**Kick-off: driverless reach truck**

Our warehouse customers want pallets stacked at night and in narrow storage areas where drivers are hard to find. We will build an autonomous, battery-electric reach truck: a forklift that sets its load out over a rack and draws it back over its own wheels to travel.

**Work**
- Carry 1,400 kg at a 500 mm load centre, lift it 3 m and reach 600 mm.
- Lift the full load 3 m in 30 s or less.
- Travel at 1.4 m/s or more empty; hold slopes of 2% laden.
- Tip the load back at least 3°, and forward at least 1.5°.
- Run 10 h on a 24 V supply, with six full-height lifts an hour and 100 m of travel for each. Recharge at a dock with nobody present.

**Limits**
- With the load drawn in and lowered: 2,500 mm long, 1,350 mm wide and 2,400 mm high.
- 2,100 kg with its battery.

**Must fit**
- Pallets 800 and 1,000 mm wide, 1,200 mm long; EN 13698-1 pallets also from their 800 mm side.
- Standard fork arms, ISO 2328 class 2A.

**Place and people**
- Dry, indoor concrete floors, 5 to 40 °C, shared with people on foot. No wires or reflectors may be added to the building.
- Staff must be able to stop the truck from several sides and move it by hand control.
- ISO 3691-4 for driverless trucks; ISO 22915-3 for stability, which asks for a 4% slope laden at full lift.

**Volume and means**
We plan 200 trucks a year. We have a normal truck builder's shop for cutting, forming, machining, welding and painting, and suppliers for castings, forgings, plastics, hydraulics, drives and electronics.

**Design reasoning**

**What tips the truck**

The hard case is 1,400 kg, fully raised and reached out. I put the load wheels' axle at y = 45 and the fork face at y = 220, so the load's centre is 675 mm ahead of the axle: 1,400 × 0.675 = 945 kg m. Everything behind the axle has to answer that within 2,500 mm of length.

Two ways to reach are open. A scissor between a fixed mast and the forks keeps the mast still, but folded it would add perhaps 200 mm ahead of the mast. That costs 280 kg m. I move the whole mast along the legs instead.

A lead-acid battery could replace some ballast, but short, unattended charges suit lithium iron phosphate. The 65 kg pack therefore needs steel beside it. Two 102 kg blocks hang under the deck, and three plates follow the curved bow, where each kilogram has the longest lever.

**Getting 3 m from a low mast**

A single-stage mast would stand over 3.6 m high and miss the 2,400 mm limit. A three-stage mast adds rollers, play and lean for height we don't need. Two nested pairs of channels do it: the inner mast rises 1,500 mm and two leaf chains double that.

The channels are 130 × 40 × 14 mm, sawn S355. The payload bends a pair with 1,400 × 9.81 × 0.785 = 10.8 kN m, about 70 MPa. Stiffness matters more: that moment over 3 m bends the mast by ML²/2EI, or 23 mm. With forks, tyres and roller play I estimate 60 mm of lean.

Each chain carries (1,400 + 240) × 9.81 / 2 = 8.0 kN. It runs from an anchor in the upper crossbar, over a hardened sheave, to an adjustable anchor on the lift carriage.

**Lift, reach and tilt forces**

The lift cylinders carry the forks' side twice over, plus the inner mast: (2 × 1,640 + 160) × 9.81 = 33.7 kN. Two 40 mm bores give 40 kN at 16 MPa. Two of 35 mm would give only 32.7 kN even at the 17 MPa relief setting. They stand outside the mast, which leaves its middle for hoses and cables. A 3.7 cm³ pump at 2,500 rpm moves them at about 58 mm/s.

One 50/30 cylinder moves the mast. Its 600 mm stroke makes it 1,370 mm long between pins. The relief valve allows a 33 kN push; a 30 mm rod buckles at about 44 kN, a 25 mm one at 21 kN.

Tilt needs 1,400 × 9.81 × 0.605 = 8.3 kN m, plus the forks. A short 50/30 cylinder pushes 419 mm below the pivots and gives 13 kN m. It covers 2° down and 4° up.

**Legs that carry a wheel and a rail**

Each leg is a 148 × 55 × 20 rail closed into a box by a bent 8 mm sheet. The leg bends most with the load drawn in: 983 kg × 9.81 × 0.625 m = 6.0 kN m, about 25 MPa.

A load wheel bears up to 1,545 kg against its 1,800 kg rating. Hung from the rail alone, its axle would see 15.2 kN × 42.5 mm = 0.64 kN m, or 420 MPa, where the 25 mm spigot enters the rail. An outer cheek plate supports the other end and brings this down to about 50 MPa.

The wheel guards top out at 264 mm. A wide pallet has to be lifted clear of them before it is drawn in.

**One steered wheel under a standing motor**

Two driven side wheels would need the room beside the reach cylinder. A single steered wheel at the bow does both jobs. Its motor stands still on the deck, so the heavy leads never twist.

- **Drive:** 2.5 kW at 3,000 rpm through 24:1 gives 180 N m, or 1,440 N at the tyre. Rolling (2%) and a 2% slope take 1,326 N at 3,380 kg.
- **Steering:** turning on the spot with 1,465 kg on a 90 mm tyre takes about 0.6 × 14.4 kN × 0.09 / 4 = 194 N m. A 400 W servo, 50:1 head and 20:90 gears give 240 N m.

A sealed slewing bearing carries the gearbox. Its recess and the motor's seat are milled in the 50 mm deck in one set-up, because the motor shaft enters the gearbox on the same axis. Two sprung castors steady the corners with only 200 N each, so the drive wheel keeps its grip.

**Making 200 a year**

This volume favours cut plate, bent sheet, sawn section and turned pins, welded in jigs. Seats that must line up from plate to plate are finished once those plates are welded together. Roller stubs are turned S355, so they weld. Clevis pins and sheaves are hardened 42CrMo4.

The front cover is vacuum-formed ABS over a one-sided tool. It therefore has open curves, even 4 mm stock and no moulded bosses; four sintered nylon blocks take its screws. Forks, cylinders, wheels, gearbox, battery and electronics are bought, except one output board of our own.

**Seeing, stopping and wiring**

A lidar at 2.1 m sees over most obstacles and finds the way from the building itself. Two corner scanners look along the legs, a third looks out under the raised forks, and a pressure-sensitive edge surrounds the bow. There are stop buttons on console, both side panels and mast, and a handset for manual moves.

An energy chain hangs between bulkhead and mast with five lines. Three continue over a pulley to the lift carriage.

**Assembly and service**

Weldments are painted first. The two ballast blocks, the wheels and the gearbox go in from below, then the drives and valves on the bulkhead, the motors, the oil supply and the electrical plate. The mast is built aside, rolled into the rails from the front and shut in by bolted stops. The bow plates and then the cover go on last. The battery slides out through a side door, and a hatch in the bow reaches the drive wheel's bolts.

**Check against the brief**

- **Payload, lift, reach:** met by the cylinder forces and strokes: 1,400 kg, 3,000 mm, 600 mm. Using all three at once also depends on the stability test below.
- **Lift time:** met, 1,500 / 58 = 26 s.
- **Speed:** met, 125 rpm × π × 0.25 m = 1.64 m/s. Laden and reached out, the rear keeps only about 300 kg, so control limits travel to 0.3 m/s.
- **Slope of 2%:** met. The 32 N m brake holds 32 × 24 / 0.125 = 6.1 kN at the tyre; the slope pulls with 663 N. Driving up leaves only 114 N at rated torque, on an assumed rolling resistance, but the 450 N m peak gives 3,600 N.
- **Tilt:** met, 4° back and 2° forward.
- **Size:** met, 2,264 × 1,184 × 2,172 mm. A 1,000 mm pallet, carried over the wheel guards, needs about 290 mm of lift; that puts the mast's top at about 2,305 mm, under the 2,400 mm allowed.
- **Mass:** met. The specification is 1,980 kg, and my sum of the pieces comes to about the same.
- **Stability:** to be tested, and the weakest point. At 1,980 kg the truck restores 1,360 kg m, 1.44 times the load's moment, and I estimate tipping at a 4.3% slope. At 1,890 kg with the same centre this would fall below 4%. The specified 1,980 kg is therefore also the least the truck may weigh, with steel added at the bow if the built truck weighs less; the limit leaves 120 kg more should the table ask for it, but the plates already reach the cover, so room for more steel must still be found. The ballast must be settled on the tilt table.
- **10 h:** to be tested. A lift takes 33.7 kN × 1.5 m / 0.6 = 84 kJ and its travel, half of it laden, 526 N × 100 m / 0.73 = 72 kJ. Six an hour plus 120 W of electronics make 3.8 kWh in 10 h, from 5.0 kWh.
- **Docking:** 100 A contacts on the left flank; to be tested.
- **Pallets and forks:** met. The arms are class 2A, 650 mm over their outsides, and one slot inward they enter an EN pallet from its 800 mm side. An evenly loaded 1,200 mm pallet has its centre at 600 mm, so for the same tipping moment it may weigh only about 1,200 kg. The controller weighs each pallet by the lift pressure, just clear of its seat, and sets it down again if it is over 1,200 kg lengthwise on the forks or 1,400 kg crosswise. How closely the pressure weighs must be tested, or full 1,400 kg pallets may be refused.
- **Stopping and hand control:** met. The handset gives hand control. The buttons on console, left panel and mast can be reached from the bow and the left, but none of them from the right, so a fourth sits on the right side panel, clear of the handset and its cord.
- **Building, climate and ISO 3691-4:** no wires or reflectors needed; navigation, temperature and safety functions to be tested. The fork-side scanner sees little while the forks are down. Until they and any pallet on them are raised clear of its view, the controller bars travel toward the forks, save a 0.3 m/s creep to a pallet on the floor. On that stretch the safety of people on foot is missed: how they are kept clear of the tips has to be worked out. Steering must stay powered through a stop, because the traction brake's torque acts about the steering axis.

The model below has nothing yet that keeps people clear of the fork tips, and no room for more steel at the bow. The first holds up its release; so does the second, if the tilt table asks for more steel.

design.py (build123d, millimetres) builds the pieces and their assembly, and ends with product, the parts list, where each made piece names the folder of its shop programs. Its other words: bodies: what moves as one, the first standing still; joins: how the copies of a body hold; joints: a tree, each at 0 in the pose drawn; stops: copies that meet at the end of a range; loops: pins that close a linkage; couples: gears, screws, belts and cables; rolls: how it runs on the floor; cables: drawn only; order: each copy with the way it comes from, and how far; show: about six seconds of the product at work; along: threaded on before the wire is fixed; carries: the load of its use; yearly: how many are made in a year; spec: the ratings, loads, sizes and flows of such a product; drives: what moves each axis; tools: tool points with their payload; unit: two parts of one bought reducer or screw. Part 1 of 5:

FILE: design.py
"""Autonomous 1400 kg to 3 m. The forks point to +y; the mast is drawn reached out, its front face at y = 0."""

import functools
import math
import re

from build123d import *


# ---------------------------------------------------------------- the whole truck
LENGTH, WIDTH, HEIGHT = 2264, 1184, 2172  # length with the mast drawn in
PAYLOAD, LOAD_CENTRE, MASS = 1400, 500, 1980
REACH, MAST_STROKE = 600, 1500  # the chains double the mast's stroke
TILT_DOWN, TILT_UP, STEER = 2, 4, 90
LEFT, RIGHT = SIDES = (-1, 1)

# ---------------------------------------------------------------- screws
PITCH = {3: 0.5, 4: 0.7, 5: 0.8, 6: 1, 8: 1.25, 10: 1.5, 12: 1.75, 16: 2}
CORE = {3: 2.5, 4: 3.3, 5: 4.2, 6: 5, 8: 6.8, 10: 8.5, 12: 10.2, 16: 14}
CLEAR = {3: 3.4, 4: 4.5, 5: 5.5, 6: 6.6, 8: 9, 10: 11, 12: 13.5, 16: 17.5}
CAP_HEAD = {3: 5.5, 4: 7, 5: 8.5, 6: 10, 8: 13, 10: 16, 12: 18, 16: 24}  # ISO 4762
BUTTON_HEAD = {4: 7.6, 5: 9.5, 6: 10.5, 8: 14}  # ISO 7380
LOCK_NUT = {4: (7, 3.2, 5), 5: (8, 4.7, 6.2), 8: (13, 6.8, 9.2)}  # ISO 10511: across flats, height of the hexagon and of all
SUNK_HEAD = 2.24  # ISO 10642, times the thread
TAPPING_PILOT = 2.3  # for ST2.9
PANEL_HOLE, BARREL_D, BARREL_PITCH = 22.3, 22, 1.5  # IEC 60947-5-1 panel devices
LEAD_IN = 1  # chamfer of bores and pilots

# ---------------------------------------------------------------- forks and fork frame (ISO 2328 class 2A)
FORK_L, FORK_W, FORK_T, FORK_SPAN = 1220, 120, 40, 650
FORK_FACE, FORK_Z, FORK_TOP = 220, 35, 545
FORK_BACK, FORK_END, BLADE_Z = FORK_FACE - FORK_T, FORK_FACE + FORK_L, FORK_Z + FORK_T
FORK_X = (FORK_SPAN - FORK_W) / 2
HEEL_R, HEEL_OUTER_R, TAPER_Y = 25, 45, 800
TIP_L, TIP_T, TIP_LAP, TIP_R = 180, 28, 60, 15
TIP_Y, LAP_Z = FORK_END - TIP_L, BLADE_Z - TIP_T / 2
TIP_SCREWS = [(x, TIP_LAP / 2) for x in (-30, 30)]
TIP_SENSOR_X, TIP_SENSOR_L, TIP_PORT_Y, TIP_PORT_D = -38, 48, 128, 20
TIP_SENSOR_D, TIP_SET_SCREW = 12, (TIP_SENSOR_X, TIP_L - 22)
GROOVE_W, GROOVE_Z = 6, FORK_Z + FORK_T / 2  # takes the tip sensor's lead, on the blade's neutral axis
BAR_T, BAR_H, BAR_LIP, LIP_H, LIP_SLOPE, BARS_H = 35, 90, 16, 13, math.tan(math.radians(20)), 407
BAR_BACK, LOW_BAR_Z = FORK_BACK - BAR_T, FORK_Z + 76
TOP_BAR_Z = LOW_BAR_Z + BARS_H
HOOK_T, HOOK_H, HOOK_PLAY, LATCH_Y = 33, 24, 1, FORK_BACK - BAR_LIP / 2
LATCH_SLOT, LATCH_PITCH, LATCH_SLOTS = 16, 50, 4  # one slot in, the forks enter an EN 13698-1 pallet from its 800 side
LATCH_XS = [s * (FORK_X - k * LATCH_PITCH) for s in SIDES for k in range(LATCH_SLOTS)]
LATCH_D, LATCH_THREAD, LATCH_PIN, LATCH_L = 20, 24, 15.6, 38
UPRIGHT_X, UPRIGHT_W, UPRIGHT_D, UPRIGHT_TOP, BACKREST_HOLES = 282, 35, 60, 615, (250, 330, 410)
HEAD_Y, HEAD_T = (65, 160), 8
PIVOT_Y, PIVOT_Z = BAR_BACK - UPRIGHT_D / 2, 580
CAMERA, CAMERA_Y, CAMERA_EARS = (90, 44, 46), FORK_BACK - 22, 56

# ---------------------------------------------------------------- pins, lugs, rollers and pads
PIN_D, PIN_PLAY, PIN_HEAD, PIN_HEAD_T, PIN_END, END_PLAY = 25, 0.06, 32, 5, 4.5, 0.5
CIRCLIP = {25: (23.9, 1.2, 1.3, 3), 35: (33, 1.5, 1.6, 3.9)}  # DIN 471: groove, ring, slot, breadth
LUG_T, LUG_GAP, LUG_W, LUG_RISE = 15, 32, 60, 37
PIN_GRIP = 2 * LUG_T + LUG_GAP
BUSH_OD, BUSH_L, THRUST_WASHER = 28, 25, (26, 44, 1.5)
STUB_D, STUB_COLLAR, STUB_HOLE, STUB_END = 35, 44, 35.2, 4
STUB_PLUG = 8  # least depth of the plug weld behind a stub
ROLLER_W, REACH_ROLLER_W, ROLLER_RACE = 20, 30, 46
GUIDE_GAP, PAD_PLAY, ROLLER_PLAY, SHIM_T = 10, 0.3, 0.6, 1
PAD_L, PAD_W, PAD_T, PAD_PITCH, PAD_SINK = 60, 15, GUIDE_GAP - PAD_PLAY - SHIM_T, 36, (8, 5)

# ---------------------------------------------------------------- legs and load wheels
RAIL_H, RAIL_W, RAIL_T, RAIL_X, RAIL_Z = 148, 55, 20, 465, 132  # RAIL_X: the back of its web
LEG_START, RAIL_END, LEG_END = -1190, 112, -88
LEG_TOP, LEG_FOOT = RAIL_Z + RAIL_H / 2, RAIL_Z - RAIL_H / 2
LEG_X, LEG_T, LEG_R, LEG_HOLES, LEG_HOLE_D = 540, 8, 16, (-997, -703), 16
LEG_SLOTS, LEG_SLOT, LEG_SLOT_X = (-950, -230), (22, 8), 485
LEG_CAP_T, LEG_CAP_X, LEG_CAP_EAR, LEG_CAP_TOP = 12, 576, (150, 180), 215  # only its ear stands out from the leg, above the scan plane
AXLE_Y, WHEEL_D, WHEEL_W, HUB_D = 45, 250, 80, 200
CHEEK_X = RAIL_X + WHEEL_W + 5
AXLE_Z, WHEEL_X = WHEEL_D / 2, (RAIL_X + CHEEK_X) / 2
BEARING_D, BEARING_OD, BEARING_W, HUB_SEAT, HUB_RIB = 40, 80, 18, 20, 72  # 6208
AXLE_HEAD, AXLE_SPIGOT, AXLE_PLAY = 48, 25, 0.05
BEARING_FIT = 0.03  # interference
SPACER_W = WHEEL_X - WHEEL_W / 2 + HUB_SEAT - BEARING_W - RAIL_X
GUARD_R, GUARD_T, GUARD_X, GUARD_START, GUARD_NOTCH, GUARD_LIP = 133, 6, 446, 22, 45, 40
CHEEK_T, CHEEK_R, CHEEK_TAIL, PACKER_H = 12, 88, -118, 84
DISC_R, DISC_T, DISC_SCREWS = 84, 5, [(0, -62), (0, 62)]
STOP_BLOCK, STOP_X, STOP_Y = (25, 30, RAIL_H - 2 * RAIL_T - ROLLER_PLAY), 426, 92

# ---------------------------------------------------------------- body frame
FRONT_Y = FORK_END - REACH - LENGTH
BOW_Y = 100  # centre of the curves of bumper, skirt and cover foot
EDGE_T, EDGE_Z, EDGE_CORNER, EDGE_END, EDGE_GROOVE = 25, (30, 75), 75, -1130, 3
BASE_Z, BASE_T, BASE_BACK, BASE_WING, DRIVE_ROOM = 35, 40, -1250, -1150, 175
BASE_TOP = BASE_Z + BASE_T
SKIRT_R, SKIRT_T, SKIRT_X, SKIRT_TOP = 1450, 15, 390, 249
STEP_X, STEP_H, STEP_R = (335, 350), 18, 12  # the seam between skirt and cover steps up at both corners
WINDOW_X, WINDOW_Z = 125, (105, 220)
HATCH_X, HATCH_T, HATCH_SCREW = 171, 2, (151, 177)
CORNER_L, CORNER_TURN, CORNER_R = 122, 32, 70
BODY_X, FLANK_T, FLANK_TOP = 448, 20, 630
BACK_Y, BULKHEAD_T, BULKHEAD_Z, BODY_TOP, ROOF_T = -880, 25, 213, 1420, 10
WALL_Y = BACK_Y - BULKHEAD_T
FLANK = [(-1226, LEG_TOP), (-1218, FLANK_TOP), (BACK_Y, FLANK_TOP), (-858, 335), (-795, 290), (-795, LEG_TOP)]
TOE_PAD, TOE_PAD_AT = (130, 44, 8), (-868, 250)
DECK_Z, DECK_T = 383, 50
DECK_TOP = DECK_Z + DECK_T
DECK_R, DECK_CORNER = 1426, [(BODY_X, -1205), (290, -1345)]
# The bow weights, one under the deck and two on it: thickness, radius of the front, right half of the back
BOW_WEIGHTS = [(110, DECK_R, [(50, -1284), (90, -1258), (205, -1258), (220, -1233), (410, -1233), (410, -1239)]), (130, 1418, [(370, -1258), (370, -1274)]),
               (180, 1405, [(124, -1218), (124, -1252), (198, -1252), (198, -1218), (390, -1218), (390, -1236)])]
DECK_HOLDS = [(s * x, y) for s in SIDES for x, y in ((270, -1275), (100, -960))]  # hold the deck on the machine's table
BOW_BOLTS, TOP_BOLTS = [(s * 110, -1280) for s in SIDES], [(s * 40, -1280) for s in SIDES]
WEIGHT_X, WEIGHT_Y, WEIGHT_T, WEIGHT_CORNER = (205, 445), (-1230, -910), DECK_Z - BULKHEAD_Z, 30
WEIGHT_BOLTS = [(410, -945), (410, -1170), (240, -945)]
ROOF_Y, ARCH_T = -997, 4
ARCH = [(444, 1420), (400, 1446), (320, 1461), (252, 1470), (250, 1482)]
SHELF_T, SHELF_Y, SHELF_Z, SHELF_SCREWS = 20, -1130, (830, 1245), (-320, -110, 110, 320)
RUNNER, RUNNER_WALL, RUNNER_FLOOR, RUNNER_SCREWS, RUNNER_PLAY = (880, 40, 35), 10, 8, (-380, 0, 380), 1

# ---------------------------------------------------------------- covers
PANEL_T, SEAM = 3, 2
PANEL_FOOT = FLANK_TOP + SEAM
PANEL_X = BODY_X - PANEL_T
PANEL = [(-1206, PANEL_FOOT), (-1156, 1260), (-1108, 1414), (-1000, BODY_TOP + 3), (BACK_Y, BODY_TOP + 3), (BACK_Y, PANEL_FOOT)]
PANEL_BLENDS = (500, 85)
PANEL_SCREWS = [(BACK_Y - BULKHEAD_T / 2, z) for z in (680, 1040, 1380)] + [(-1116, z + SHELF_T / 2) for z in SHELF_Z]
DOOR_Y, DOOR_Z = (-1098, -912), (SHELF_Z[0], SHELF_Z[1] + SHELF_T)
DOOR_SCREWS = [(y, z + SHELF_T / 2) for y in (-1080, -930) for z in SHELF_Z]
PULL_AT, PULL, PULL_EARS = (-985, 1122), (84, 30, 14), 50
ISOLATOR_AT, ISOLATOR_D, FLANK_STOP_AT = (-1017, 1014), 48, (-971, 1330)
CHARGE_AT, CHARGE, CHARGE_SCREWS, CONTACT, CONTACT_PITCH = (-1068, 543), (140, 96, 24), 50, (128, 26, 6), 58
HANDSET_AT, HANDSET, GRIP_D, GRIP_L = (535, -1045, 1305), (100, 72, 76), 30, 105
HOLSTER_T, HOLSTER_R, HOLSTER_W, HOLSTER_H, HOLSTER_SLOT, HOLSTER_SCREWS = 4, 4, 70, 84, 12, (-20, 20)
COIL_R, COIL_PITCH, COIL_TURNS = 17, 7, 18  # the handset's cord, 2 m drawn out
HANDSET_SOCKET = (HANDSET_AT[1] + 2 * COIL_R, 980)
RIGHT_STOP_AT = (-945, 1110)  # clear of the handset and its cord
# Rows of the silver cover from its foot over the shoulder: the side rim's y and z, the row's lean, the crease's x and height, the crown's height.
COVER_ROWS = [(-1240, 200, 0, 242, 92, 110), (-1229, 335, 0, 249, 95, 120), (-1205, 640, 0, 265, 100, 116), (-1176, 1000, 0, 288, 104, 118), (-1165, 1120, 5, 300, 98, 112),
              (-1157, 1195, 14, 305, 82, 95), (-1143, 1285, 22, 308, 64, 73), (-1116, 1362, 36, 310, 53, 62), (-1086, 1399, 55, 310, 49, 60),
              (-1050, 1415, 74, 310, 44, 55), (-975, 1424, 90, 310, 43, 56)]
COVER_X, COVER_FOOT, COVER_BACK, COVER_T = PANEL_X - 1, SKIRT_TOP + 3, ROOF_Y - ARCH_T - 1, 4
LED, LED_W, LED_T = [(374, 1212), (383, 1330), (392, 1418)], 26, 3
LED_LEAD, LED_HOLE = (376, -1209, 1232), 6
BLOCK_W, BLOCK_H, BLOCK_BACK, COVER_SCREWS = 20, 36, 8, [(-1174, 730), (-1152, 1000)]
INSERT_D, INSERT_L, GLUE = 6, 8, 0.2
CONSOLE_AT, CONSOLE_LEAN, CONSOLE_W, CONSOLE_L, CONSOLE_T = (-1245, 1214), 25, 500, 265, 3
CONSOLE_TURN, CONSOLE_R, CONSOLE_CORNER = 57, 27, 25
RIB_T, RIB_SCREWS = 8, (1436, 1462)
BEZEL_T, BEZEL_SIDE, BEZEL_FOOT, BEZEL_HEAD, BEZEL_INNER_R, BEZEL_EDGE, BEZEL_PILOT = 10, 30, 25, 16, 18, 6, 7.5
BEZEL_SCREWS = [(s * 230, v) for s in SIDES for v in (60, 215)]
SCREEN_AT, SCREEN, SCREEN_BODY, GLASS, SCREEN_SCREWS = 172, (206, 146, 7), (178, 118, 36), (156, 104, 1), (192, 132)
BUTTONS = [(s * x, v) for s in SIDES for x, v in ((160, 222), (160, 162), (160, 102), (86, 65))]
CONSOLE_STOP, STOP_DISC = (0, 64), (54, 1)

# ---------------------------------------------------------------- sensor post and scanners
POST_W, POST_D, POST_T, POST_TOP = 150, 80, 5, 2045
POST_Y = ROOF_Y + POST_D / 2
POST_FOOT, POST_WAY, POST_WAY_R, POST_SCREWS = (230, 100, 8), (110, 50), 10, [(s * 98, y) for s in SIDES for y in (-975, -925)]
HOOD_T, HOOD_R, HOOD_Z, HOOD_SPACER = 3, 5, 2018, (68, 22, 8)
HOOD_W = POST_W + 2 * (HOOD_T + HOOD_SPACER[2]) + 0.6
HOOD = [(-905, HOOD_Z), (-897, HEIGHT), (-1022, HEIGHT), (-1103, 2103), (-1083, 2062), (-1008, HOOD_Z)]
HOOD_SCREWS = [(POST_Y + y, HOOD_Z + 14) for y in (-22, 22)]
LIDAR, LIDAR_BODY, DOME_R, LIDAR_SCREWS = (96, 66, 4), (60, 52, 34), 29, 40
EYE, EYE_SCREWS, EYE_LEAD = (112, 22, 12), 62, -42
LAMP_AT, LAMP_D = (-940, 2122), 54
SOUNDER_Z, SOUNDER_D, SOUNDER_SCREWS = 1960, 76, 46
POST_BLANKS = [(-POST_W / 2, 0, z) for z in (1500, 1770, 1940)] + [(0, -POST_D / 2, 1865)]  # screws shut these holes for accessories
SCANNER_X, SCANNER_Y, SCANNER_D, SCANNER_CORNER, SCANNER_Z = 545, -1248, 80, 18, (84, 124, 172)
FORK_SCANNER = (-116, -26)  # on the reach floor; it looks out under the raised forks
SCANNER_SCREWS, PERCH_T, PERCH_R, PERCH_W, PERCH_SCREWS, PERCH_SCREW_Z = (-22, 22), 5, 5, 62, (-18, 18), 203

# ---------------------------------------------------------------- mast
MAST_D, MAST_W, MAST_T, OUTER_X, OUTER_TOP = 130, 40, 14, 380, 2125
INNER_X, INNER_SHIFT, INNER_Z = OUTER_X - MAST_W - GUIDE_GAP, 5, 85  # set forward, clear of the crossbars
OUTER_Y = -MAST_D / 2
INNER_Y = OUTER_Y + INNER_SHIFT
INNER_ROLLERS, INNER_PADS = (130, 600), (215, 495)  # at rated load no roller presses its track over 750 MPa
CROSSBAR_L, CROSSBAR_D, CROSSBAR_H, CROSSBAR_Z = 856, 40, 70, (945, 1835)
CROSSBAR_BACK = -MAST_D - CROSSBAR_D
STRAP_T, STRAP_H, STRAP_R, STRAP_WRAP, STRAP_X, STRAP_SCREWS = 3, 84, 4, 26, 352, (-20, 20)
STRAP_SCREW_X = STRAP_X + 20
RAM_OD, RAM_BORE, RAM_ROD, RAM_X, RAM_L = 50, 40, 30, 406, 1675
RAM_Y, RAM_SPIGOT, RAM_PORT_Z = -MAST_D + RAM_OD / 2 + 0.5, (20, 18), 45
CAP_TOP, CAP_T, CAP_X, CAP_Y, CAP_STEP = 2156, 25, 460, (-MAST_D - 23, 5), (365, -8)
CAP_Z = CAP_TOP - CAP_T
CAP_END_T, CAP_END_Y, CAP_END_Z = 10, (-MAST_D - 6, 0), (1980, CAP_TOP + 3)
APRON_T = 15  # leaves its legs room to come down behind the outer channels while the laden inner mast leans
APRON_X, APRON_OPEN, APRON_Z, APRON_WING = 397, 316, (1935, 2090), 2020
TIE_T, TIE_Z = 12, (195, 305)
CHAIN_X, CHAIN_D, SHEAVE_R, SHEAVE_Y, SHEAVE_Z = 190, 15, 55, 33 - MAST_D, 2020  # SHEAVE_R: to the chain's pins
CHAIN_FRONT, CHAIN_BACK = SHEAVE_Y + SHEAVE_R, SHEAVE_Y - SHEAVE_R
SHEAVE_OD, SHEAVE_W, SHEAVE_GROOVE, HANGER_W = 114, 31, 22, 70
KEEPER_T, KEEPER_GAP = 10, 3  # over the chain, which would have to rise 10 to leave its sheave
PULLEY_X, HOSE_D, HOSE_PITCH, HOSE_HOLE = 118, 9, 22, 18
PULLEY_W = 2 * (CHAIN_X - PIN_GRIP / 2 - PULLEY_X) - 1
HOSE_XS = [PULLEY_X + k * HOSE_PITCH for k in (-1, 0, 1)]
HOSE_CLAMP, CLAMP_SCREWS, CABLE_RETURN = (106, 22, 20), (90, 0), 45
# The energy chain hangs as a loop between the bulkhead and the lower crossbar. Its lines: Ethernet, two tilt hoses, lift hose, multicore
TRACK_X, TRACK_LINES, TRACK_SIDE = HOSE_XS[2], (6, HOSE_D, HOSE_D, 14, 8), 16
TRACK_XS = [TRACK_X + k * HOSE_PITCH for k in range(-2, 3)]
TRACK_END, TRACK_FOOT, TRACK_LINE, TRACK_DROP, TRACK_SCREWS, TRACK_Z = (150, 30, 36), 4, 22, 120, (124, 0), 530
LONG_GRIP = CHAIN_X + PIN_GRIP / 2 - (PULLEY_X - (PULLEY_W + 1) / 2 - LUG_T)
ANCHOR_D, ANCHOR_L, ANCHOR_HEAD, NUT_H, SPLIT_PIN_Z = 16, 130, (22, 22, 40), 14.8, -122
ANCHOR_RISE, TAKE_UP_RISE = 20, 82  # of the anchors' heads over crossbar and ledge; those on the ledge are drawn down as the chains wear
SPLIT_PIN_OPENED_D = 3.6  # diameter over both legs
SPLIT_PIN_OPENED_L = 25  # length from the eye's foot to the end of the short leg
SPLIT_PIN_OPENED_C = 7.1  # width of the eye
SPLIT_PIN_OPENED_B = 8  # height of the eye
SPLIT_PIN_OPENED_A = 4  # the long leg beyond the short one
SPLIT_PIN_OPENED_PIN = 16  # diameter of the pin or bolt that it goes through
SPLIT_PIN_OPENED_OPEN = 60  # angle by which each leg is bent
MAST_STOP_AT, MAST_STOP_BOX, MAST_STOP_EARS = (-24, 1258), (62, 76, 104), 50

# ---------------------------------------------------------------- reach carriage and lift carriage
SLED_T, SLED_Y, SLED_Z, SLED_TOP, SLED_RISE = 20, (-470, 120), 55, 200, 230
SLED_X = RAIL_X - RAIL_W - GUIDE_GAP - SLED_T
SLED_FLOOR, FLOOR_T = 75, 12
SLED_ROLLERS, SLED_PADS, SLED_PAD_Z = (-420, 20), (-320, -70), 193
FLOOR_BACK, FLOOR_WINDOW, FLOOR_WINDOW_Y, FLOOR_WINDOW_XS = -340, (190, 90), -235, (-240, 0, 240)
KICK_T, KICK_TOP, KICK_CORNER, KICK_NOTCH = 12, 420, (80, 30), (90, 190)
KICK_SCOOP, KICK_WAY = (156, 340), (20, 115)  # room for the energy chain, and the way of the leads to the floor
KICK_BACK = -MAST_D - KICK_T
BRACE_D, BRACE_T = 60, 15
SEAT, SEAT_T = (58, 70), 20
CARRIAGE_T, CARRIAGE_Z, CARRIAGE_BACK, EAR_R = 20, (95, 608), -98, 28
CARRIAGE_X = INNER_X - MAST_W - GUIDE_GAP - CARRIAGE_T
CARRIAGE_ROLLERS, CARRIAGE_PADS = (128, 578), (215, 495)
CROSS_Y, CROSS_T, CROSS_HIGH_T, CROSS_LOW, CROSS_HIGH, CROSS_TAB = 30, 25, 12, (150, 350), (460, 600), (150, 108)
LEDGE_T, LEDGE_BACK = 20, CHAIN_FRONT - 28

# ---------------------------------------------------------------- cylinders
REACH_X, REACH_Z, REACH_TAIL, REACH_CLOSED = 180, BASE_TOP + LUG_RISE, -1285, 770
REACH_OD, REACH_BORE, REACH_ROD, EYE_D, EYE_W, NECK = 60, 50, 30, 46, 31, 32
REACH_PIN_Y, REACH_PORTS, PORT_D, PORT_H = REACH_TAIL + REACH_CLOSED + REACH, (46, 345), 22, 12
GLAND_L, PISTON_L, BASE_L = 44, 34, 22
TILT_Z, TILT_PIN_Y, TILT_SCREWS = 161, BAR_BACK - LUG_RISE, (92, 62)
TRUNNION_BLOCK, TRUNNION_T, TRUNNION_COLLAR = (50, 86), 20, 36
TRUNNION_X, TRUNNION_Y = (TILT_SCREWS[0] - TRUNNION_T) / 2, CROSS_Y - TRUNNION_BLOCK[0] / 2
TILT_BACK, TILT_PISTON, TILT_PORTS = -72, 24, (-56, -28)
TILT_IN, TILT_OUT = ((PIVOT_Z - TILT_Z) * math.tan(math.radians(a)) for a in (TILT_DOWN, TILT_UP))

# ---------------------------------------------------------------- drive and steering
DRIVE_Y, DRIVE_D, DRIVE_W, DRIVE_PCD, DRIVE_WEB = -1112, 250, 90, 80, (22, 35)
HELICAL, BEVEL, LAY_X = 4, 6, 85
GEARBOX_TOP, GEARBOX_PILOT = 325, 90
MODULE, RING_TEETH, PINION_TEETH, BACKLASH, GEAR_W, RING_HUB = 3, 90, 20, 0.2, 28, 164
STEER_X = -MODULE * (RING_TEETH + PINION_TEETH) / 2
SLEW_D, SLEW_OD, SLEW_W, SLEW_RACE, SLEW_INNER_PCD, SLEW_OUTER_PCD, SLEW_SCREWS = 115, 240, 28, 178, 139, 217, 8
SLEW_SEAT, SHAFT_FLOAT = 4, 0.3  # the ring's recess is concentric with the motor's bore; the shaft's play in its socket takes up the pilots' clearances
SLEW_Z = DECK_Z + SLEW_SEAT - SLEW_W
MOTOR_D, MOTOR_FLANGE, MOTOR_PCD, MOTOR_PILOT, MOTOR_H, MOTOR_SHAFT, FLANGE_T = 160, 198, 181, 80, 250, 20, 12
BRAKE_D, BRAKE_H, ENCODER_D, ENCODER_H, MOTOR_STUD_Z, STUD_PITCH = 150, 55, 58, 36, 70, 30
SERVO_FLANGE, SERVO_SCREWS, SERVO_PILOT, SERVO_D, SERVO_H = 90, 72, 60, 80, 295
KEY, KEY_SINK = (8, 7, 25), 4  # DIN 6885 A
LOCK_R, LOCK_ANGLE, LOCK_L = 154, 125, 140  # the gearbox meets these pins 5 degrees past full lock
NIP_T, NIP_R, NIP_L, NIP_SPAN, NIP_H, NIP_TONGUE = 2, 3, 170, 90, 69, 76
NIP_X, NIP_SCREWS = (-203, -134, -100), (0, 136)
CASTOR_X, CASTOR_Y, CASTOR_D, CASTOR_W, CASTOR_TRAIL, CASTOR_PLATE, CASTOR_SCREWS = 312, -1150, 100, 40, 35, (116, 96, 8), (94, 74)

# ---------------------------------------------------------------- hydraulic supply and electrics
PUMP_AT, PUMP_MOTOR_D, PUMP_MOTOR_H, PUMP, PUMP_SCREWS = (285, -1120), 140, 215, (84, 84, 88), (112, 112)
MOUNT_D, MOUNT_H, MOUNTS = 30, 20, (100, 214)
STAND_T, STAND_R, STAND_W, STAND_H, STAND_SPAN, STAND_L = 5, 6, 140, 120, 160, 244
STAND_Z = DECK_TOP + MOUNT_H
TANK_AT, TANK, TANK_SCREWS = (-305, -1105), (160, 220, 290), (110, 248)
# Flanged units: place, size of the case, pitch of the screws across and along, thread.
WALL_UNITS = {"Traction drive": ((-30, 700), (170, 120, 70), (150, 140), 6), "Pump drive": ((315, 540), (170, 120, 70), (150, 140), 6),
              "Steering drive": ((-195, 700), (100, 100, 55), (90, 118), 5), "Main contactor": ((-305, 715), (56, 110, 70), (76, 0), 5),
              "Main fuse": ((-398, 715), (32, 110, 70), (50, 0), 5), "Valve block": ((150, 715), (124, 100, 70), (146, 76), 8),
              "Minus bar": ((-320, 500), (200, 36, 40), (124, 54), 5)}
PLATE_UNITS = {"Controller": ((-165, 1085), (225, 136, 66), (245, 110), 5), "Converter": ((-200, 895), (130, 70, 42), (148, 0), 4),
               "Network switch": ((190, 895), (110, 70, 38), (128, 0), 4), "Safety relay": ((0, 905), (130, 70, 45), (148, 0), 4)}
KICK_UNITS = {"Mast junction box": ((262, 358), (70, 48, 36), (0, 66), 4), "Lift tee": ((330, 295), (40, 40, 90), (54, 54), 6)}
FLOOR_UNITS = {"Height encoder": ((-222, -26), (64, 76, 80), (0, 94), 5)}
BACK_UNITS = {"Reach encoder": ((-110, 262), (76, 64, 56), (94, 0), 5)}
UNIT_FOOT, PLUG_D, PLUG_L = 4, 14, 12
BATTERY, BATTERY_SCREWS, BATTERY_HANDLE = (640, 378, 180), (560, 348), (120, 70, 16)
BATTERY_Y, BATTERY_Z = WALL_Y - RUNNER_WALL, SHELF_Z[0] + SHELF_T + RUNNER_FLOOR + BATTERY[1] / 2
# On the battery's left end, behind the door: each plug's place, its size, and the length of its socket.
PACK_PLUGS = {"Battery plug": ((-1010, 1170), (120, 80, 36), 60), "Charge plug": ((-1010, 1085), (100, 40, 28), 84)}
PLATE_X, PLATE_T, PLATE_SCREWS = 350, 6, [(x, z + SHELF_T / 2) for x in (-330, 0, 330) for z in SHELF_Z]
PLATE_Y = SHELF_Y - PLATE_T
BOARD, BOARD_AT, BOARD_SCREWS, STANDOFF_H = (170, 100, 1.6), (185, 1085), (160, 90), 10
# Terminals along the board's upper and lower edge.
BOARD_TOP, BOARD_FOOT = {"controller": -48, "lamp": -6, "sounder": 14, "left strip": 34, "right strip": 54}, {"supply": -60, "safety relay": -42, "valves": 14}
WIRE_EYE = 37
REACH_WIRE, HEIGHT_WIRE = (BACK_UNITS["Reach encoder"][0][0], 262), FLOOR_UNITS["Height encoder"][0]
HOSE_WAY, CABLE_WAY = ((150, 715), (110, 30)), ((TRACK_X, 808), (120, 26))  # slots in the bulkhead
DECK_WAYS = [*[(REACH_X, REACH_TAIL + y) for y in REACH_PORTS], (-180, -1239), (140, -1239)]
DECK_WAY_D, CHARGE_WAY_D, DRIVER_HOLE, LINER_T, LINER_LIP = 24, 30, 12, 2, 3


# ================================================================ helpers
X, Y, Z, NX, NY, NZ = (1, 0, 0), (0, 1, 0), (0, 0, 1), (-1, 0, 0), (0, -1, 0), (0, 0, -1)
STANDING, CORNER = (Align.CENTER, Align.CENTER, Align.MIN), (Align.MIN, Align.MIN)
CUT = Mode.SUBTRACT


def sin(a):
    return math.sin(math.radians(a))


def cos(a):
    return math.cos(math.radians(a))


def at(point, way=Z, x_dir=None):
    return Plane(point, x_dir=x_dir, z_dir=way).location


def on_side(side, x, thick=0):
    """Place of a plate that is drawn in (y, z) and lies from x outward."""
    return Plane.YZ.offset(x if side > 0 else -x - thick).location


def on_front(y):
    """Place of a plate that is drawn in (x, z) and lies from y toward -y."""
    return Plane.XZ.offset(-y).location


def on_back(y):
    """Place of a unit that stands on a wall toward +y; its x runs against the truck's."""
    return at((0, y, 0), Y, NX)


def grid(pitch, centre=(0, 0)):
    """Two or four screw places."""
    return sorted({(centre[0] + a * pitch[0] / 2, centre[1] + b * pitch[1] / 2) for a in SIDES for b in SIDES})


def ring(d, count, start=0, centre=(0, 0)):
    return [(centre[0] + d / 2 * cos(start + 360 * k / count), centre[1] + d / 2 * sin(start + 360 * k / count)) for k in range(count)]


def mirrored(half):
    """A whole outline from its right half."""
    return [*half, *[(-x, y) for x, y in reversed(half)]]


def outline(points, mode=Mode.ADD):
    """A polygon in the open sketch, whichever way round its points run."""
    area = sum(a[0] * b[1] - b[0] * a[1] for a, b in zip(points, [*points[1:], points[0]]))
    Polygon(*(points if area > 0 else points[::-1]), align=None, mode=mode)


def span(xs, ys, mode=Mode.ADD):
    """A rectangle between two x and two y in the open sketch."""
    with Locations((min(xs), min(ys))):
        Rectangle(abs(xs[1] - xs[0]), abs(ys[1] - ys[0]), align=CORNER, mode=mode)


def discs(d, places, mode=CUT):
    with Locations(*places):
        Circle(d / 2, mode=mode)


def blend(sketch, radius, *corners):
    """Rounds the corners of a sketch that lie nearest to these points."""
    fillet([sketch.vertices().sort_by_distance((*c, 0))[0] for c in corners], radius)


def rod(d, length, point=(0, 0, 0), way=Z, mode=Mode.ADD):
    """A cylinder from a point along a way, in the open part."""
    with Locations(at(point, way)):
        Cylinder(d / 2, length, align=STANDING, mode=mode)


def block(size, point=(0, 0, 0), mode=Mode.ADD):
    """A box that stands on a point, in the open part."""
    with Locations(point):
        Box(*size, align=STANDING, mode=mode)


def drilled(d, depth, point, way):
    """A blind hole that ends in the drill's point."""
    rod(d, depth, point, way, CUT)
    with Locations(at(Vector(point) + Vector(way) * depth, way)):
        Cone(d / 2, 0, 0.3 * d, align=STANDING, mode=CUT)


def tapped(d, depth, point, way):
    """A blind thread, drilled three pitches deeper."""
    rod(d, depth, point, way, CUT)
    drilled(CORE[d], depth + 3 * PITCH[d], point, way)


def countersunk(d, depth, point, way):
    rod(CLEAR[d], depth, point, way, CUT)
    with Locations(at(point, way)):
        Cone(SUNK_HEAD * d / 2, CLEAR[d] / 2, (SUNK_HEAD * d - CLEAR[d]) / 2, align=STANDING, mode=CUT)


def lead_in(d, point, way):
    """Chamfers the mouth of a bore."""
    with Locations(at(point, way)):
        Cone(d / 2 + LEAD_IN, d / 2, LEAD_IN, align=STANDING, mode=CUT)


def bored(d, length, point=(0, 0, 0), way=Z):
    """A through bore with a lead-in at each end."""
    rod(d, length, point, way, CUT)
    lead_in(d, point, way)
    lead_in(d, Vector(point) + Vector(way) * length, -Vector(way))


def pilot(d, length):
    """A spigot under z = 0, with its lead-in."""
    return turned([(0, 0), (0, -length), (d - 2 * LEAD_IN, -length), (d, LEAD_IN - length), (d, 0)])


def turned(profile):
    """A solid of revolution about z from (diameter, z) points."""
    with BuildPart() as part:
        with BuildSketch(Plane.XZ):
            outline([(d / 2, z) for d, z in profile])
        revolve(axis=Axis.Z)
    return part.part


def stations(path):
    """Walks the middle of a bent sheet. path: thickness, start, heading, legs; a leg is a length, or (angle, inner radius) with left turns positive."""
    t, point, heading, legs = path
    out = [(Vector(point), heading)]
    for leg in legs:
        point, heading = out[-1]
        turn, chord = (leg[0], 2 * (leg[1] + t / 2) * sin(abs(leg[0]) / 2)) if isinstance(leg, tuple) else (0, leg)
        out.append((point + Vector(cos(heading + turn / 2), sin(heading + turn / 2)) * chord, heading + turn))
    return out


def sheet_side(path, side):
    """The edges of a bent sheet's right (-1) or left (1) face."""
    marks = stations(path)
    points = [p + Vector(-sin(h), cos(h)) * side * path[0] / 2 for p, h in marks]
    return [Edge.make_tangent_arc(a, (cos(h), sin(h), 0), b) if isinstance(leg, tuple) else Edge.make_line(a, b) for leg, a, b, (_, h) in zip(path[3], points, points[1:], marks)]


def bent(path):
    """The section of a bent sheet."""
    right, left = (sheet_side(path, s) for s in SIDES)
    return Face(Wire([Edge.make_line(right[0] @ 0, left[0] @ 0), Edge.make_line(right[-1] @ 1, left[-1] @ 1), *right, *left]))


def hat(thick, radius, length, outer, high):
    """Path of a hat section whose feet stand on y = 0."""
    foot, wall = (length - outer) / 2 - radius, high - 2 * (thick + radius)
    return thick, (-length / 2, thick / 2), 0, [foot, (90, radius), wall, (-90, radius), outer - 2 * (thick + radius), (-90, radius), wall, (90, radius), foot]


def channel(width, depth, wall):
    """Section of a rolled channel, its back on the x axis."""
    with BuildSketch() as section:
        span((-width / 2, width / 2), (0, depth))
        span((wall - width / 2, width / 2 - wall), (wall, depth), CUT)
    return section.sketch


def involute(teeth):
    """Outline of a spur gear with a tooth on +x."""
    pitch = MODULE * teeth / 2
    base, tip, root = pitch * cos(20), pitch + MODULE, pitch - 1.25 * MODULE
    unrolled = lambda r: math.degrees(math.tan(math.acos(base / r)) - math.acos(base / r))
    half = lambda r: 90 / teeth - math.degrees(BACKLASH / 2 / pitch) + unrolled(pitch) - unrolled(max(r, base))
    polar = lambda r, a: Vector(r * cos(a), r * sin(a))
    low = max(root, base)
    radii, edges = (low, (low + tip) / 2, tip), []
    for k in range(teeth):
        a = 360 * k / teeth
        edges += [Edge.make_three_point_arc(*(polar(r, a + s * half(r)) for r in radii)) for s in SIDES]
        edges += [Edge.make_line(polar(root, a + s * half(low)), polar(low, a + s * half(low))) for s in SIDES if low > root]
        edges += [Edge.make_three_point_arc(polar(tip, a - half(tip)), polar(tip, a), polar(tip, a + half(tip))),
                  Edge.make_line(polar(root, a + half(low)), polar(root, a + 360 / teeth - half(low)))]
    return Face(Wire(edges))


# ================================================================ covers
def eased(rows, count):
    """Rows at even steps, on curves that pass through the given ones and never overshoot them."""
    steps = [math.dist(a[:2], b[:2]) + 2 * (b[2] - a[2]) for a, b in zip(rows, rows[1:])]
    rates = [[(v - u) / h for u, v in zip(a, b)] for a, b, h in zip(rows, rows[1:], steps)]
    slopes = [rates[0], *([2 * p * q / (p + q) if p * q > 0 else 0 for p, q in zip(a, b)] for a, b in zip(rates, rates[1:])), rates[-1]]
    out = []
    for i in range(count):
        s, k = i * sum(steps) / (count - 1), 0
        while k < len(steps) - 1 and s > steps[k]:
            s, k = s - steps[k], k + 1
        t, h = s / steps[k], steps[k]
        out.append([(1 + 2 * t) * (1 - t) ** 2 * a + t * (1 - t) ** 2 * h * p + t * t * (3 - 2 * t) * b + t * t * (t - 1) * h * q
                    for a, b, p, q in zip(rows[k], rows[k + 1], slopes[k], slopes[k + 1])])
    return out


def cover_curves(row, depth):
    """Left cheek, middle facet and right cheek of one row, so deep under the outer skin."""
    y, z, lean, crease_x, crease_h, crown_h = row
    place = lambda p, s: Vector(s * p.X, y - p.Y * cos(lean), z + p.Y * sin(lean))
    cheek = Edge.make_bezier((crease_x, crease_h), (crease_x + 0.55 * (COVER_X - crease_x), 0.76 * crease_h), (COVER_X - 14, 0.6 * crease_h), (COVER_X + 10, -0.25 * crease_h))
    points = [cheek @ (k / 8) + (cheek % (k / 8)).cross(Vector(Z)) * depth for k in range(9)]
    left, right = (Edge.make_spline([place(p, s) for p in points], parameters=list(range(9))) for s in SIDES)
    return [left, Edge.make_three_point_arc(left @ 0, place(Vector(0, crown_h - depth), 1), right @ 0), right]


@functools.cache
def cover_skin(outer, inner):
    """The layer between two depths of the untrimmed cover; without an inner depth, a thick slab under the outer one."""
    wires = []
    for row in eased(COVER_ROWS, 28):
        top = cover_curves(row, outer)
        if inner is None:
            ends = [Vector(s * (COVER_X + 12), row[0] + 45 * cos(row[2]), row[1] - 45 * sin(row[2])) for s in SIDES]
            under = [Edge.make_line(*ends)]
        else:
            under = cover_curves(row, inner)
            ends = [under[0] @ 1, under[2] @ 1]
        wires.append(Wire([*top, *under, Edge.make_line(top[0] @ 1, ends[0]), Edge.make_line(top[2] @ 1, ends[1])]))
    return Solid.make_loft(wires)


CONSOLE_FACE = Plane((0, *CONSOLE_AT), x_dir=X, z_dir=(0, -cos(CONSOLE_LEAN), sin(CONSOLE_LEAN)))
NOTCH_W, NOTCH_R, NOTCH_Z = CONSOLE_W + 2 * SEAM, CONSOLE_CORNER, CONSOLE_AT[1] - 2 * SEAM


def make_cover():
    """Vacuum-formed front cover with two creases, a stepped foot and a notch for the console."""
    with BuildPart() as cover:
        add(cover_skin(0, COVER_T))
        with BuildSketch(Plane.XZ.offset(-COVER_BACK)) as trim:
            outline(mirrored([(STEP_X[0], COVER_FOOT), (STEP_X[1], COVER_FOOT + STEP_H), (COVER_X, COVER_FOOT + STEP_H), (COVER_X, HEIGHT)]))
            blend(trim, STEP_R, *[(s * STEP_X[1], COVER_FOOT + STEP_H) for s in SIDES])
        extrude(amount=-FRONT_Y, mode=Mode.INTERSECT)
        with BuildSketch(Plane.XZ):
            with Locations((0, NOTCH_Z)):
                RectangleRounded(NOTCH_W, 2 * CONSOLE_L, NOTCH_R, align=(Align.CENTER, Align.MIN))
        extrude(amount=-FRONT_Y, mode=CUT)
        for s in SIDES:
            rod(LED_HOLE, 200, (s * LED_LEAD[0], LED_LEAD[1] + 100, LED_LEAD[2]), NY, CUT)
    return cover.part


def make_light_strip(side):
    with BuildPart() as strip:
        add(cover_skin(-LED_T - GLUE, -GLUE))
        with BuildSketch(Plane.XZ.offset(-COVER_BACK)):
            outline([(side * (x + LED_W / 2), z) for x, z in LED] + [(side * (x - LED_W / 2), z) for x, z in LED[::-1]])
        extrude(amount=-FRONT_Y, mode=Mode.INTERSECT)
    return strip.part


def make_cover_block(side, k):
    """Bonded inside the cover's cheek; takes a screw from the side panel."""
    y, z = COVER_SCREWS[k]
    with BuildPart() as lug:
        with BuildSketch(Plane.YZ.offset(side * (PANEL_X - BLOCK_W / 2))):
            span((FRONT_Y, y + BLOCK_BACK), (z - BLOCK_H / 2, z + BLOCK_H / 2))
        extrude(amount=BLOCK_W / 2, both=True)
        add(cover_skin(COVER_T + GLUE, None), mode=Mode.INTERSECT)
        rod(INSERT_D, INSERT_L + 2, (side * PANEL_X, y, z), (-side, 0, 0), CUT)
    return lug.part


def make_side_panel(side):
    with BuildPart() as panel:
        with BuildSketch() as flat:
            outline(PANEL)
            for radius, corner in zip(PANEL_BLENDS, PANEL[1:3]):
                blend(flat, radius, corner)
            discs(CLEAR[5], PANEL_SCREWS + COVER_SCREWS)
            if side == LEFT:
                span((DOOR_Y[0] - SEAM, DOOR_Y[1] + SEAM), (DOOR_Z[0] - SEAM, DOOR_Z[1] + SEAM), CUT)
                discs(PANEL_HOLE, [FLANK_STOP_AT])
            else:
                discs(CLEAR[5], HOLSTER_HOLES)
                discs(PANEL_HOLE, [HANDSET_SOCKET, RIGHT_STOP_AT])
        extrude(amount=PANEL_T)
    return panel.part


PULL_HOLES = grid((2 * PULL_EARS, 0), PULL_AT)


def make_door():
    """Carries no lead: it lifts off over the knob of the battery's isolator."""
    with BuildPart() as door:
        with BuildSketch() as flat:
            span(DOOR_Y, DOOR_Z)
            fillet(flat.vertices(), 3)
            discs(CLEAR[5], DOOR_SCREWS)
            discs(ISOLATOR_D + SEAM, [ISOLATOR_AT])
            discs(CLEAR[4], PULL_HOLES)
            with Locations(PULL_AT):
                RectangleRounded(PULL[0] + 1, PULL[1] + 1, 4, mode=CUT)
        extrude(amount=PANEL_T)
    return door.part


def console_path():
    """Drawn in (y, z) from the lower edge, up the face and back over the top."""
    heading = 90 - CONSOLE_LEAN
    start = (CONSOLE_AT[0] + CONSOLE_T / 2 * sin(heading), CONSOLE_AT[1] - CONSOLE_T / 2 * cos(heading))
    legs = [CONSOLE_L, (-CONSOLE_TURN, CONSOLE_R)]
    end, slope = stations((CONSOLE_T, start, heading, legs))[-1]
    return CONSOLE_T, start, heading, [*legs, (COVER_BACK - end.X) / cos(slope)]


def make_console():
    face = Plane((*CONSOLE_AT, 0), x_dir=Z, z_dir=(-cos(CONSOLE_LEAN), sin(CONSOLE_LEAN), 0))
    with BuildPart() as console:
        extrude(bent(console_path()), amount=CONSOLE_W / 2, both=True)
        with BuildSketch(face):
            span((-CONSOLE_W / 2, CONSOLE_W / 2), (0, CONSOLE_CORNER))
            RectangleRounded(CONSOLE_W, CONSOLE_L, CONSOLE_CORNER, align=(Align.CENTER, Align.MIN), mode=CUT)
            with Locations((0, SCREEN_AT)):
                RectangleRounded(SCREEN_BODY[0] + 2, SCREEN_BODY[1] + 2, 2)
            discs(CLEAR[4], grid(SCREEN_SCREWS, (0, SCREEN_AT)), Mode.ADD)
            discs(PANEL_HOLE, [*BUTTONS, CONSOLE_STOP], Mode.ADD)
            discs(CLEAR[3], BEZEL_SCREWS, Mode.ADD)
        extrude(amount=-CONSOLE_T, mode=CUT)
    return console.part


def make_console_rib():
    """Welded under each side of the console; stands on the upper shelf and is screwed to the arch."""
    under = [p + Vector(sin(h), -cos(h)) * CONSOLE_T / 2 for p, h in stations(console_path())]
    foot = SHELF_Z[1] + SHELF_T
    toe = (under[0].X + (foot - under[0].Y) * sin(CONSOLE_LEAN) / cos(CONSOLE_LEAN), foot)
    heel = under[2] + (under[3] - under[2]) * ((ROOF_Y - ARCH_T - under[2].X) / (under[3].X - under[2].X))
    with BuildPart() as rib:
        with BuildSketch():
            with BuildLine():
                Polyline(under[2], heel, (heel.X, foot), toe, under[1])
                RadiusArc(under[1], under[2], CONSOLE_R)
            make_face()
        extrude(amount=RIB_T, dir=Z)
        for z in RIB_SCREWS:
            tapped(4, 10, (ROOF_Y - ARCH_T, z, RIB_T / 2), NX)
    return rib.part


BEZEL_OPENING = (CONSOLE_W - 2 * BEZEL_SIDE, CONSOLE_L - BEZEL_FOOT - BEZEL_HEAD)


def make_bezel():
    with BuildPart() as bezel:
        with BuildSketch():
            RectangleRounded(CONSOLE_W, CONSOLE_L, CONSOLE_CORNER, align=(Align.CENTER, Align.MIN))
            with Locations((0, BEZEL_FOOT)):
                RectangleRounded(*BEZEL_OPENING, BEZEL_INNER_R, align=(Align.CENTER, Align.MIN), mode=CUT)
        extrude(amount=BEZEL_T)
        fillet(bezel.edges().group_by(Axis.Z)[-1], BEZEL_EDGE)
        for x, v in BEZEL_SCREWS:
            drilled(TAPPING_PILOT, BEZEL_PILOT, (x, v, 0), Z)
    return bezel.part


def bow(radius, thick, half_x):
    """Path of a plate that is rolled about the bow's centre, from -half_x to half_x on its outer face."""
    half, middle = math.degrees(math.asin(half_x / radius)), radius - thick / 2
    return thick, (-middle * sin(half), BOW_Y - middle * cos(half)), -half, [(2 * half, radius - thick)]


def on_bow(radius, x, z):
    """A point on the bow and the way out of it."""
    way = Vector(x / radius, -math.sqrt(1 - (x / radius) ** 2), 0)
    return Vector(0, BOW_Y, z) + way * radius, way


HATCH_PATH, HATCH_Z = bow(SKIRT_R + HATCH_T, HATCH_T, HATCH_X), (BASE_TOP + 2, SKIRT_TOP)


def make_hatch():
    """Gives access to the drive wheel's bolts; the wheel itself drops out with the truck jacked up."""
    with BuildPart() as hatch:
        extrude(Pos(Z=HATCH_Z[0]) * bent(HATCH_PATH), amount=HATCH_Z[1] - HATCH_Z[0], dir=Z)
        for s in SIDES:
            point, way = on_bow(SKIRT_R, s * HATCH_SCREW[0], HATCH_SCREW[1])
            rod(CLEAR[8], 3 * HATCH_T, point - way * HATCH_T, way, CUT)
    return hatch.part


def make_wheel_disc():
    """Covers the load wheel and keeps its axle in."""
    with BuildPart() as disc:
        with BuildSketch():
            Circle(DISC_R)
            discs(CLEAR[5], DISC_SCREWS)
        extrude(amount=DISC_T)
    return disc.part


HOLSTER_HOLES = [(HANDSET_AT[1] + y, HANDSET_AT[2] + HOLSTER_H - 24) for y in HOLSTER_SCREWS]
HOLSTER_PATH = (HOLSTER_T, (HOLSTER_T / 2, HOLSTER_H), -90, [HOLSTER_H - HOLSTER_R, (90, HOLSTER_R), HANDSET_AT[0] - BODY_X + GRIP_D - HOLSTER_R])


def make_holster():
    """Drawn outward from the panel, the handset's seat at y = 0; the cord slips out through its slot."""
    with BuildPart() as holster:
        extrude(bent(HOLSTER_PATH), amount=HOLSTER_W / 2, both=True)
        rod(GRIP_D + 1, HOLSTER_T, (HANDSET_AT[0] - BODY_X, 0, 0), NY, CUT)
        with Locations((HANDSET_AT[0] - BODY_X + GRIP_D, -HOLSTER_T / 2, 0)):
            Box(2 * GRIP_D, HOLSTER_T, HOLSTER_SLOT, mode=CUT)
        for y, z in HOLSTER_HOLES:
            rod(CLEAR[5], HOLSTER_T, (0, z - HANDSET_AT[2], HANDSET_AT[1] - y), X, CUT)
    return holster.part

PERCH_PATH = (PERCH_T, (LEG_START - LEG_CAP_T - PERCH_T / 2, LEG_CAP_TOP), -90,
              [LEG_CAP_TOP - SCANNER_Z[2] - PERCH_R - PERCH_T, (-90, PERCH_R), LEG_START - LEG_CAP_T - SCANNER_Y + 22])


def make_scanner_bracket():
    """Drawn in (y, z); the scanner hangs under it."""
    with BuildPart() as bracket:
        extrude(bent(PERCH_PATH), amount=PERCH_W / 2, both=True)
        for x in PERCH_SCREWS:
            rod(CLEAR[6], PERCH_T, (LEG_START - LEG_CAP_T, PERCH_SCREW_Z, x), NX, CUT)
        for x in SCANNER_SCREWS:
            rod(CLEAR[5], PERCH_T, (SCANNER_Y, SCANNER_Z[2], x), Y, CUT)
    return bracket.part


# ================================================================ sensor post
POST_Z = BODY_TOP + POST_FOOT[2]


def make_post():
    with BuildPart() as post:
        with BuildSketch():
            RectangleRounded(POST_W, POST_D, 2 * POST_T)
            RectangleRounded(POST_W - 2 * POST_T, POST_D - 2 * POST_T, POST_T, mode=CUT)
        extrude(amount=POST_TOP - POST_Z)
        for s in SIDES:
            for y, z in HOOD_SCREWS:
                rod(5, POST_T, (s * POST_W / 2, y - POST_Y, z - POST_Z), (-s, 0, 0), CUT)
            rod(4, POST_T, (s * SOUNDER_SCREWS, -POST_D / 2, SOUNDER_Z - POST_Z), Y, CUT)
        rod(12, POST_T, (0, -POST_D / 2, SOUNDER_Z - POST_Z), Y, CUT)
        for x, y, z in POST_BLANKS:
            rod(5, POST_T, (x, y, z - POST_Z), -Vector(x, y), CUT)
    return post.part


def make_post_foot():
    with BuildPart() as foot:
        with BuildSketch() as flat:
            span((-POST_FOOT[0] / 2, POST_FOOT[0] / 2), (ROOF_Y, ROOF_Y + POST_FOOT[1]))
            fillet(flat.vertices(), 6)
            with Locations((0, POST_Y)):
                RectangleRounded(*POST_WAY, POST_WAY_R, mode=CUT)
            discs(CLEAR[8], POST_SCREWS)
        extrude(amount=POST_FOOT[2])
    return foot.part


def hood_face(k):
    """The middle of the hood's slanted face that starts at corner k."""
    a, b = (Vector(0, *p) for p in HOOD[k:k + 2])
    return Plane((a + b) / 2, x_dir=X, z_dir=Vector(X).cross(a - b))


BROW, CHIN = hood_face(2), hood_face(3)


def hood_path():
    """Drawn in (y, z) from the foot of the back, over the top and down the face."""
    sides = [Vector(b) - Vector(a) for a, b in zip(HOOD, HOOD[1:])]
    turns = [a.get_angle(b) for a, b in zip(sides, sides[1:])]
    backs = [0, *[(HOOD_R + HOOD_T) * math.tan(math.radians(turn / 2)) for turn in turns], 0]
    legs = [leg for side, turn, a, b in zip(sides, [*turns, 0], backs, backs[1:]) for leg in (side.length - a - b, (turn, HOOD_R))]
    heading = sides[0].get_angle(Vector(X))
    return HOOD_T, Vector(HOOD[0]) + Vector(-sin(heading), cos(heading)) * HOOD_T / 2, heading, legs[:-1]


def make_hood():
    """Sits over the post's top; carries the lidar and the depth camera."""
    brow, chin = (Plane(Plane.YZ.location.inverse() * face.location) for face in (BROW, CHIN))
    with BuildPart() as hood:
        extrude(bent(hood_path()), amount=HOOD_W / 2, both=True)
        with BuildSketch(brow):
            Rectangle(LIDAR_BODY[0] + 1, LIDAR_BODY[1] + 1)
            discs(3, grid((2 * LIDAR_SCREWS, 0)), Mode.ADD)
        extrude(amount=-HOOD_T, mode=CUT)
        with BuildSketch(chin):
            discs(3, grid((2 * EYE_SCREWS, 0)), Mode.ADD)
            discs(12, [(EYE_LEAD, 0)], Mode.ADD)
        extrude(amount=-HOOD_T, mode=CUT)
    return hood.part


def make_hood_cheek(side):
    """Welded into the hood's side; the left one carries the lamp."""
    rim = sheet_side(hood_path(), 1)
    with BuildPart() as cheek:
        with BuildSketch():
            add(Face(Wire([*rim, Edge.make_line(rim[-1] @ 1, rim[0] @ 0)])))
            discs(CLEAR[5], HOOD_SCREWS)
            if side == LEFT:
                discs(PANEL_HOLE, [LAMP_AT])
        extrude(amount=HOOD_T, dir=Z)
    return cheek.part


def make_hood_spacer():
    with BuildPart() as spacer:
        with BuildSketch():
            with Locations((POST_Y, HOOD_SCREWS[0][1])):
                RectangleRounded(*HOOD_SPACER[:2], 3)
            discs(CLEAR[5], HOOD_SCREWS)
        extrude(amount=HOOD_SPACER[2])
    return spacer.part


# ================================================================ chassis
def make_rail(side):
    """Reach rail; z runs forward from its rear end, and its flanges point to +y."""
    with BuildPart() as rail:
        extrude(channel(RAIL_H, RAIL_W, RAIL_T), amount=RAIL_END - LEG_START)
        rod(AXLE_SPIGOT, RAIL_T, (side * (RAIL_Z - AXLE_Z), 0, AXLE_Y - LEG_START), Y, CUT)
        rod(CLEAR[10], RAIL_H, (-RAIL_H / 2, RAIL_X - STOP_X, STOP_Y - LEG_START), X, CUT)
    return rail.part


LEG_FLAT = LEG_X - RAIL_X - LEG_T - LEG_R
LEG_PATH = (LEG_T, ((LEG_T - RAIL_H) / 2, 0), 90, [LEG_FLAT, (-90, LEG_R), RAIL_H - 2 * (LEG_T + LEG_R), (-90, LEG_R), LEG_FLAT])


def make_leg_box():
    """Closes the rail's back into a box; z runs forward, y outward."""
    with BuildPart() as box:
        extrude(bent(LEG_PATH), amount=LEG_END - LEG_START, dir=Z)
        for y in LEG_HOLES:
            rod(LEG_HOLE_D, LEG_T, (0, LEG_X - RAIL_X, y - LEG_START), NY, CUT)
        with BuildSketch(Plane.YZ):
            with Locations(*[(LEG_SLOT_X - RAIL_X, y - LEG_START) for y in LEG_SLOTS]):
                SlotOverall(*LEG_SLOT)
        extrude(amount=RAIL_H, both=True, mode=CUT)
    return box.part


def make_leg_cap(side):
    """Closes the leg's rear end and carries the scanner."""
    with BuildPart() as cap:
        with BuildSketch() as flat:
            outline([(side * x, z) for x, z in ((RAIL_X - RAIL_W, BASE_TOP), (LEG_X, BASE_TOP), (LEG_X, LEG_CAP_EAR[0]), (LEG_CAP_X, LEG_CAP_EAR[1]),
                                                (LEG_CAP_X, LEG_CAP_TOP), (LEG_X - 30, LEG_CAP_TOP), (LEG_X - 45, LEG_TOP - 1), (RAIL_X - RAIL_W, LEG_TOP - 1))])
            blend(flat, 4, (side * LEG_CAP_X, LEG_CAP_TOP))
            discs(6, [(side * SCANNER_X + x, PERCH_SCREW_Z) for x in PERCH_SCREWS])
        extrude(amount=LEG_CAP_T)
    return cap.part


GUARD_MID = GUARD_R + GUARD_T / 2
GUARD_PATH = (GUARD_T, (-GUARD_MID * cos(GUARD_START), GUARD_MID * sin(GUARD_START)), 90 - GUARD_START, [(GUARD_START - 180, GUARD_R), GUARD_LIP])


def make_wheel_guard(side):
    """Drawn in (y, z) about the axle; notched where it is welded to the back of the rail."""
    with BuildPart() as guard:
        extrude(Pos(Z=side * GUARD_X) * bent(GUARD_PATH), amount=CHEEK_X - GUARD_X, dir=(0, 0, side))
        with BuildSketch(Plane.XY.offset(side * GUARD_X)):
            outline([(0, 0), (-2 * GUARD_R * cos(GUARD_NOTCH), 2 * GUARD_R * sin(GUARD_NOTCH)), (-2 * GUARD_R, 0)])
        extrude(amount=side * (RAIL_X - GUARD_X), mode=CUT)
    return guard.part


def make_wheel_cheek():
    """Outer support of the axle, drawn about it; cut away below, where the tyre shows."""
    outer = GUARD_R + GUARD_T
    with BuildPart() as cheek:
        with BuildSketch() as flat:
            Circle(outer)
            span((-outer, outer), (-outer, 0), CUT)
            span((GUARD_R - 14, outer), (-GUARD_LIP, 0))
            span((CHEEK_TAIL - AXLE_Y, -CHEEK_R / 2), (LEG_FOOT + LEG_R - AXLE_Z, LEG_TOP - LEG_R - LEG_T - AXLE_Z))
            Circle(CHEEK_R)
            blend(flat, 20, *[(CHEEK_TAIL - AXLE_Y, z - AXLE_Z) for z in (LEG_FOOT, LEG_TOP)])
            discs(AXLE_HEAD, [(0, 0)])
            discs(5, DISC_SCREWS)
        extrude(amount=CHEEK_T)
    return cheek.part


def make_cheek_packer():
    """Sets the cheek's tail out from the leg."""
    with BuildPart() as packer:
        with BuildSketch():
            span((CHEEK_TAIL + 4, LEG_END), (RAIL_Z - PACKER_H / 2, RAIL_Z + PACKER_H / 2))
        extrude(amount=CHEEK_X - LEG_X)
    return packer.part


def bumper_plan(inset, end):
    """The bumper's outline, so far inside its outer face, from y = end forward."""
    with BuildSketch() as plan:
        discs(2 * (BOW_Y - FRONT_Y - inset), [(0, BOW_Y)], Mode.ADD)
        span((inset - WIDTH / 2, WIDTH / 2 - inset), (2 * FRONT_Y, end), Mode.INTERSECT)
        blend(plan, EDGE_CORNER - inset, *[(s * WIDTH / 2, FRONT_Y) for s in SIDES])
    return plan.sketch


def make_base_plate():
    with BuildPart() as base:
        with BuildSketch():
            add(bumper_plan(EDGE_T, BASE_WING))
            outline(mirrored([(RAIL_X - RAIL_W, BASE_BACK), (RAIL_X - RAIL_W, LEG_START), (LEG_X + 2, LEG_START), (LEG_X + 2, 0)]), CUT)
            discs(2 * DRIVE_ROOM, [(0, DRIVE_Y)])
        extrude(amount=BASE_T)
    return base.part


SKIRT_PATH = bow(SKIRT_R, SKIRT_T, SKIRT_X)


def make_skirt():
    with BuildPart() as skirt:
        extrude(Pos(Z=BASE_TOP) * bent(SKIRT_PATH), amount=SKIRT_TOP + STEP_H - BASE_TOP, dir=Z)
        extrude(Pos(Z=SKIRT_TOP) * bent(bow(SKIRT_R + 1, SKIRT_T + 2, STEP_X[1] + 2 * SEAM)), amount=STEP_H, dir=Z, mode=CUT)
        extrude(Pos(Z=WINDOW_Z[0]) * bent(bow(SKIRT_R + 1, SKIRT_T + 2, WINDOW_X)), amount=WINDOW_Z[1] - WINDOW_Z[0], dir=Z, mode=CUT)
        for s in SIDES:
            point, way = on_bow(SKIRT_R, s * HATCH_SCREW[0], HATCH_SCREW[1])
            rod(8, SKIRT_T + 2, point + way, -way, CUT)
    return skirt.part
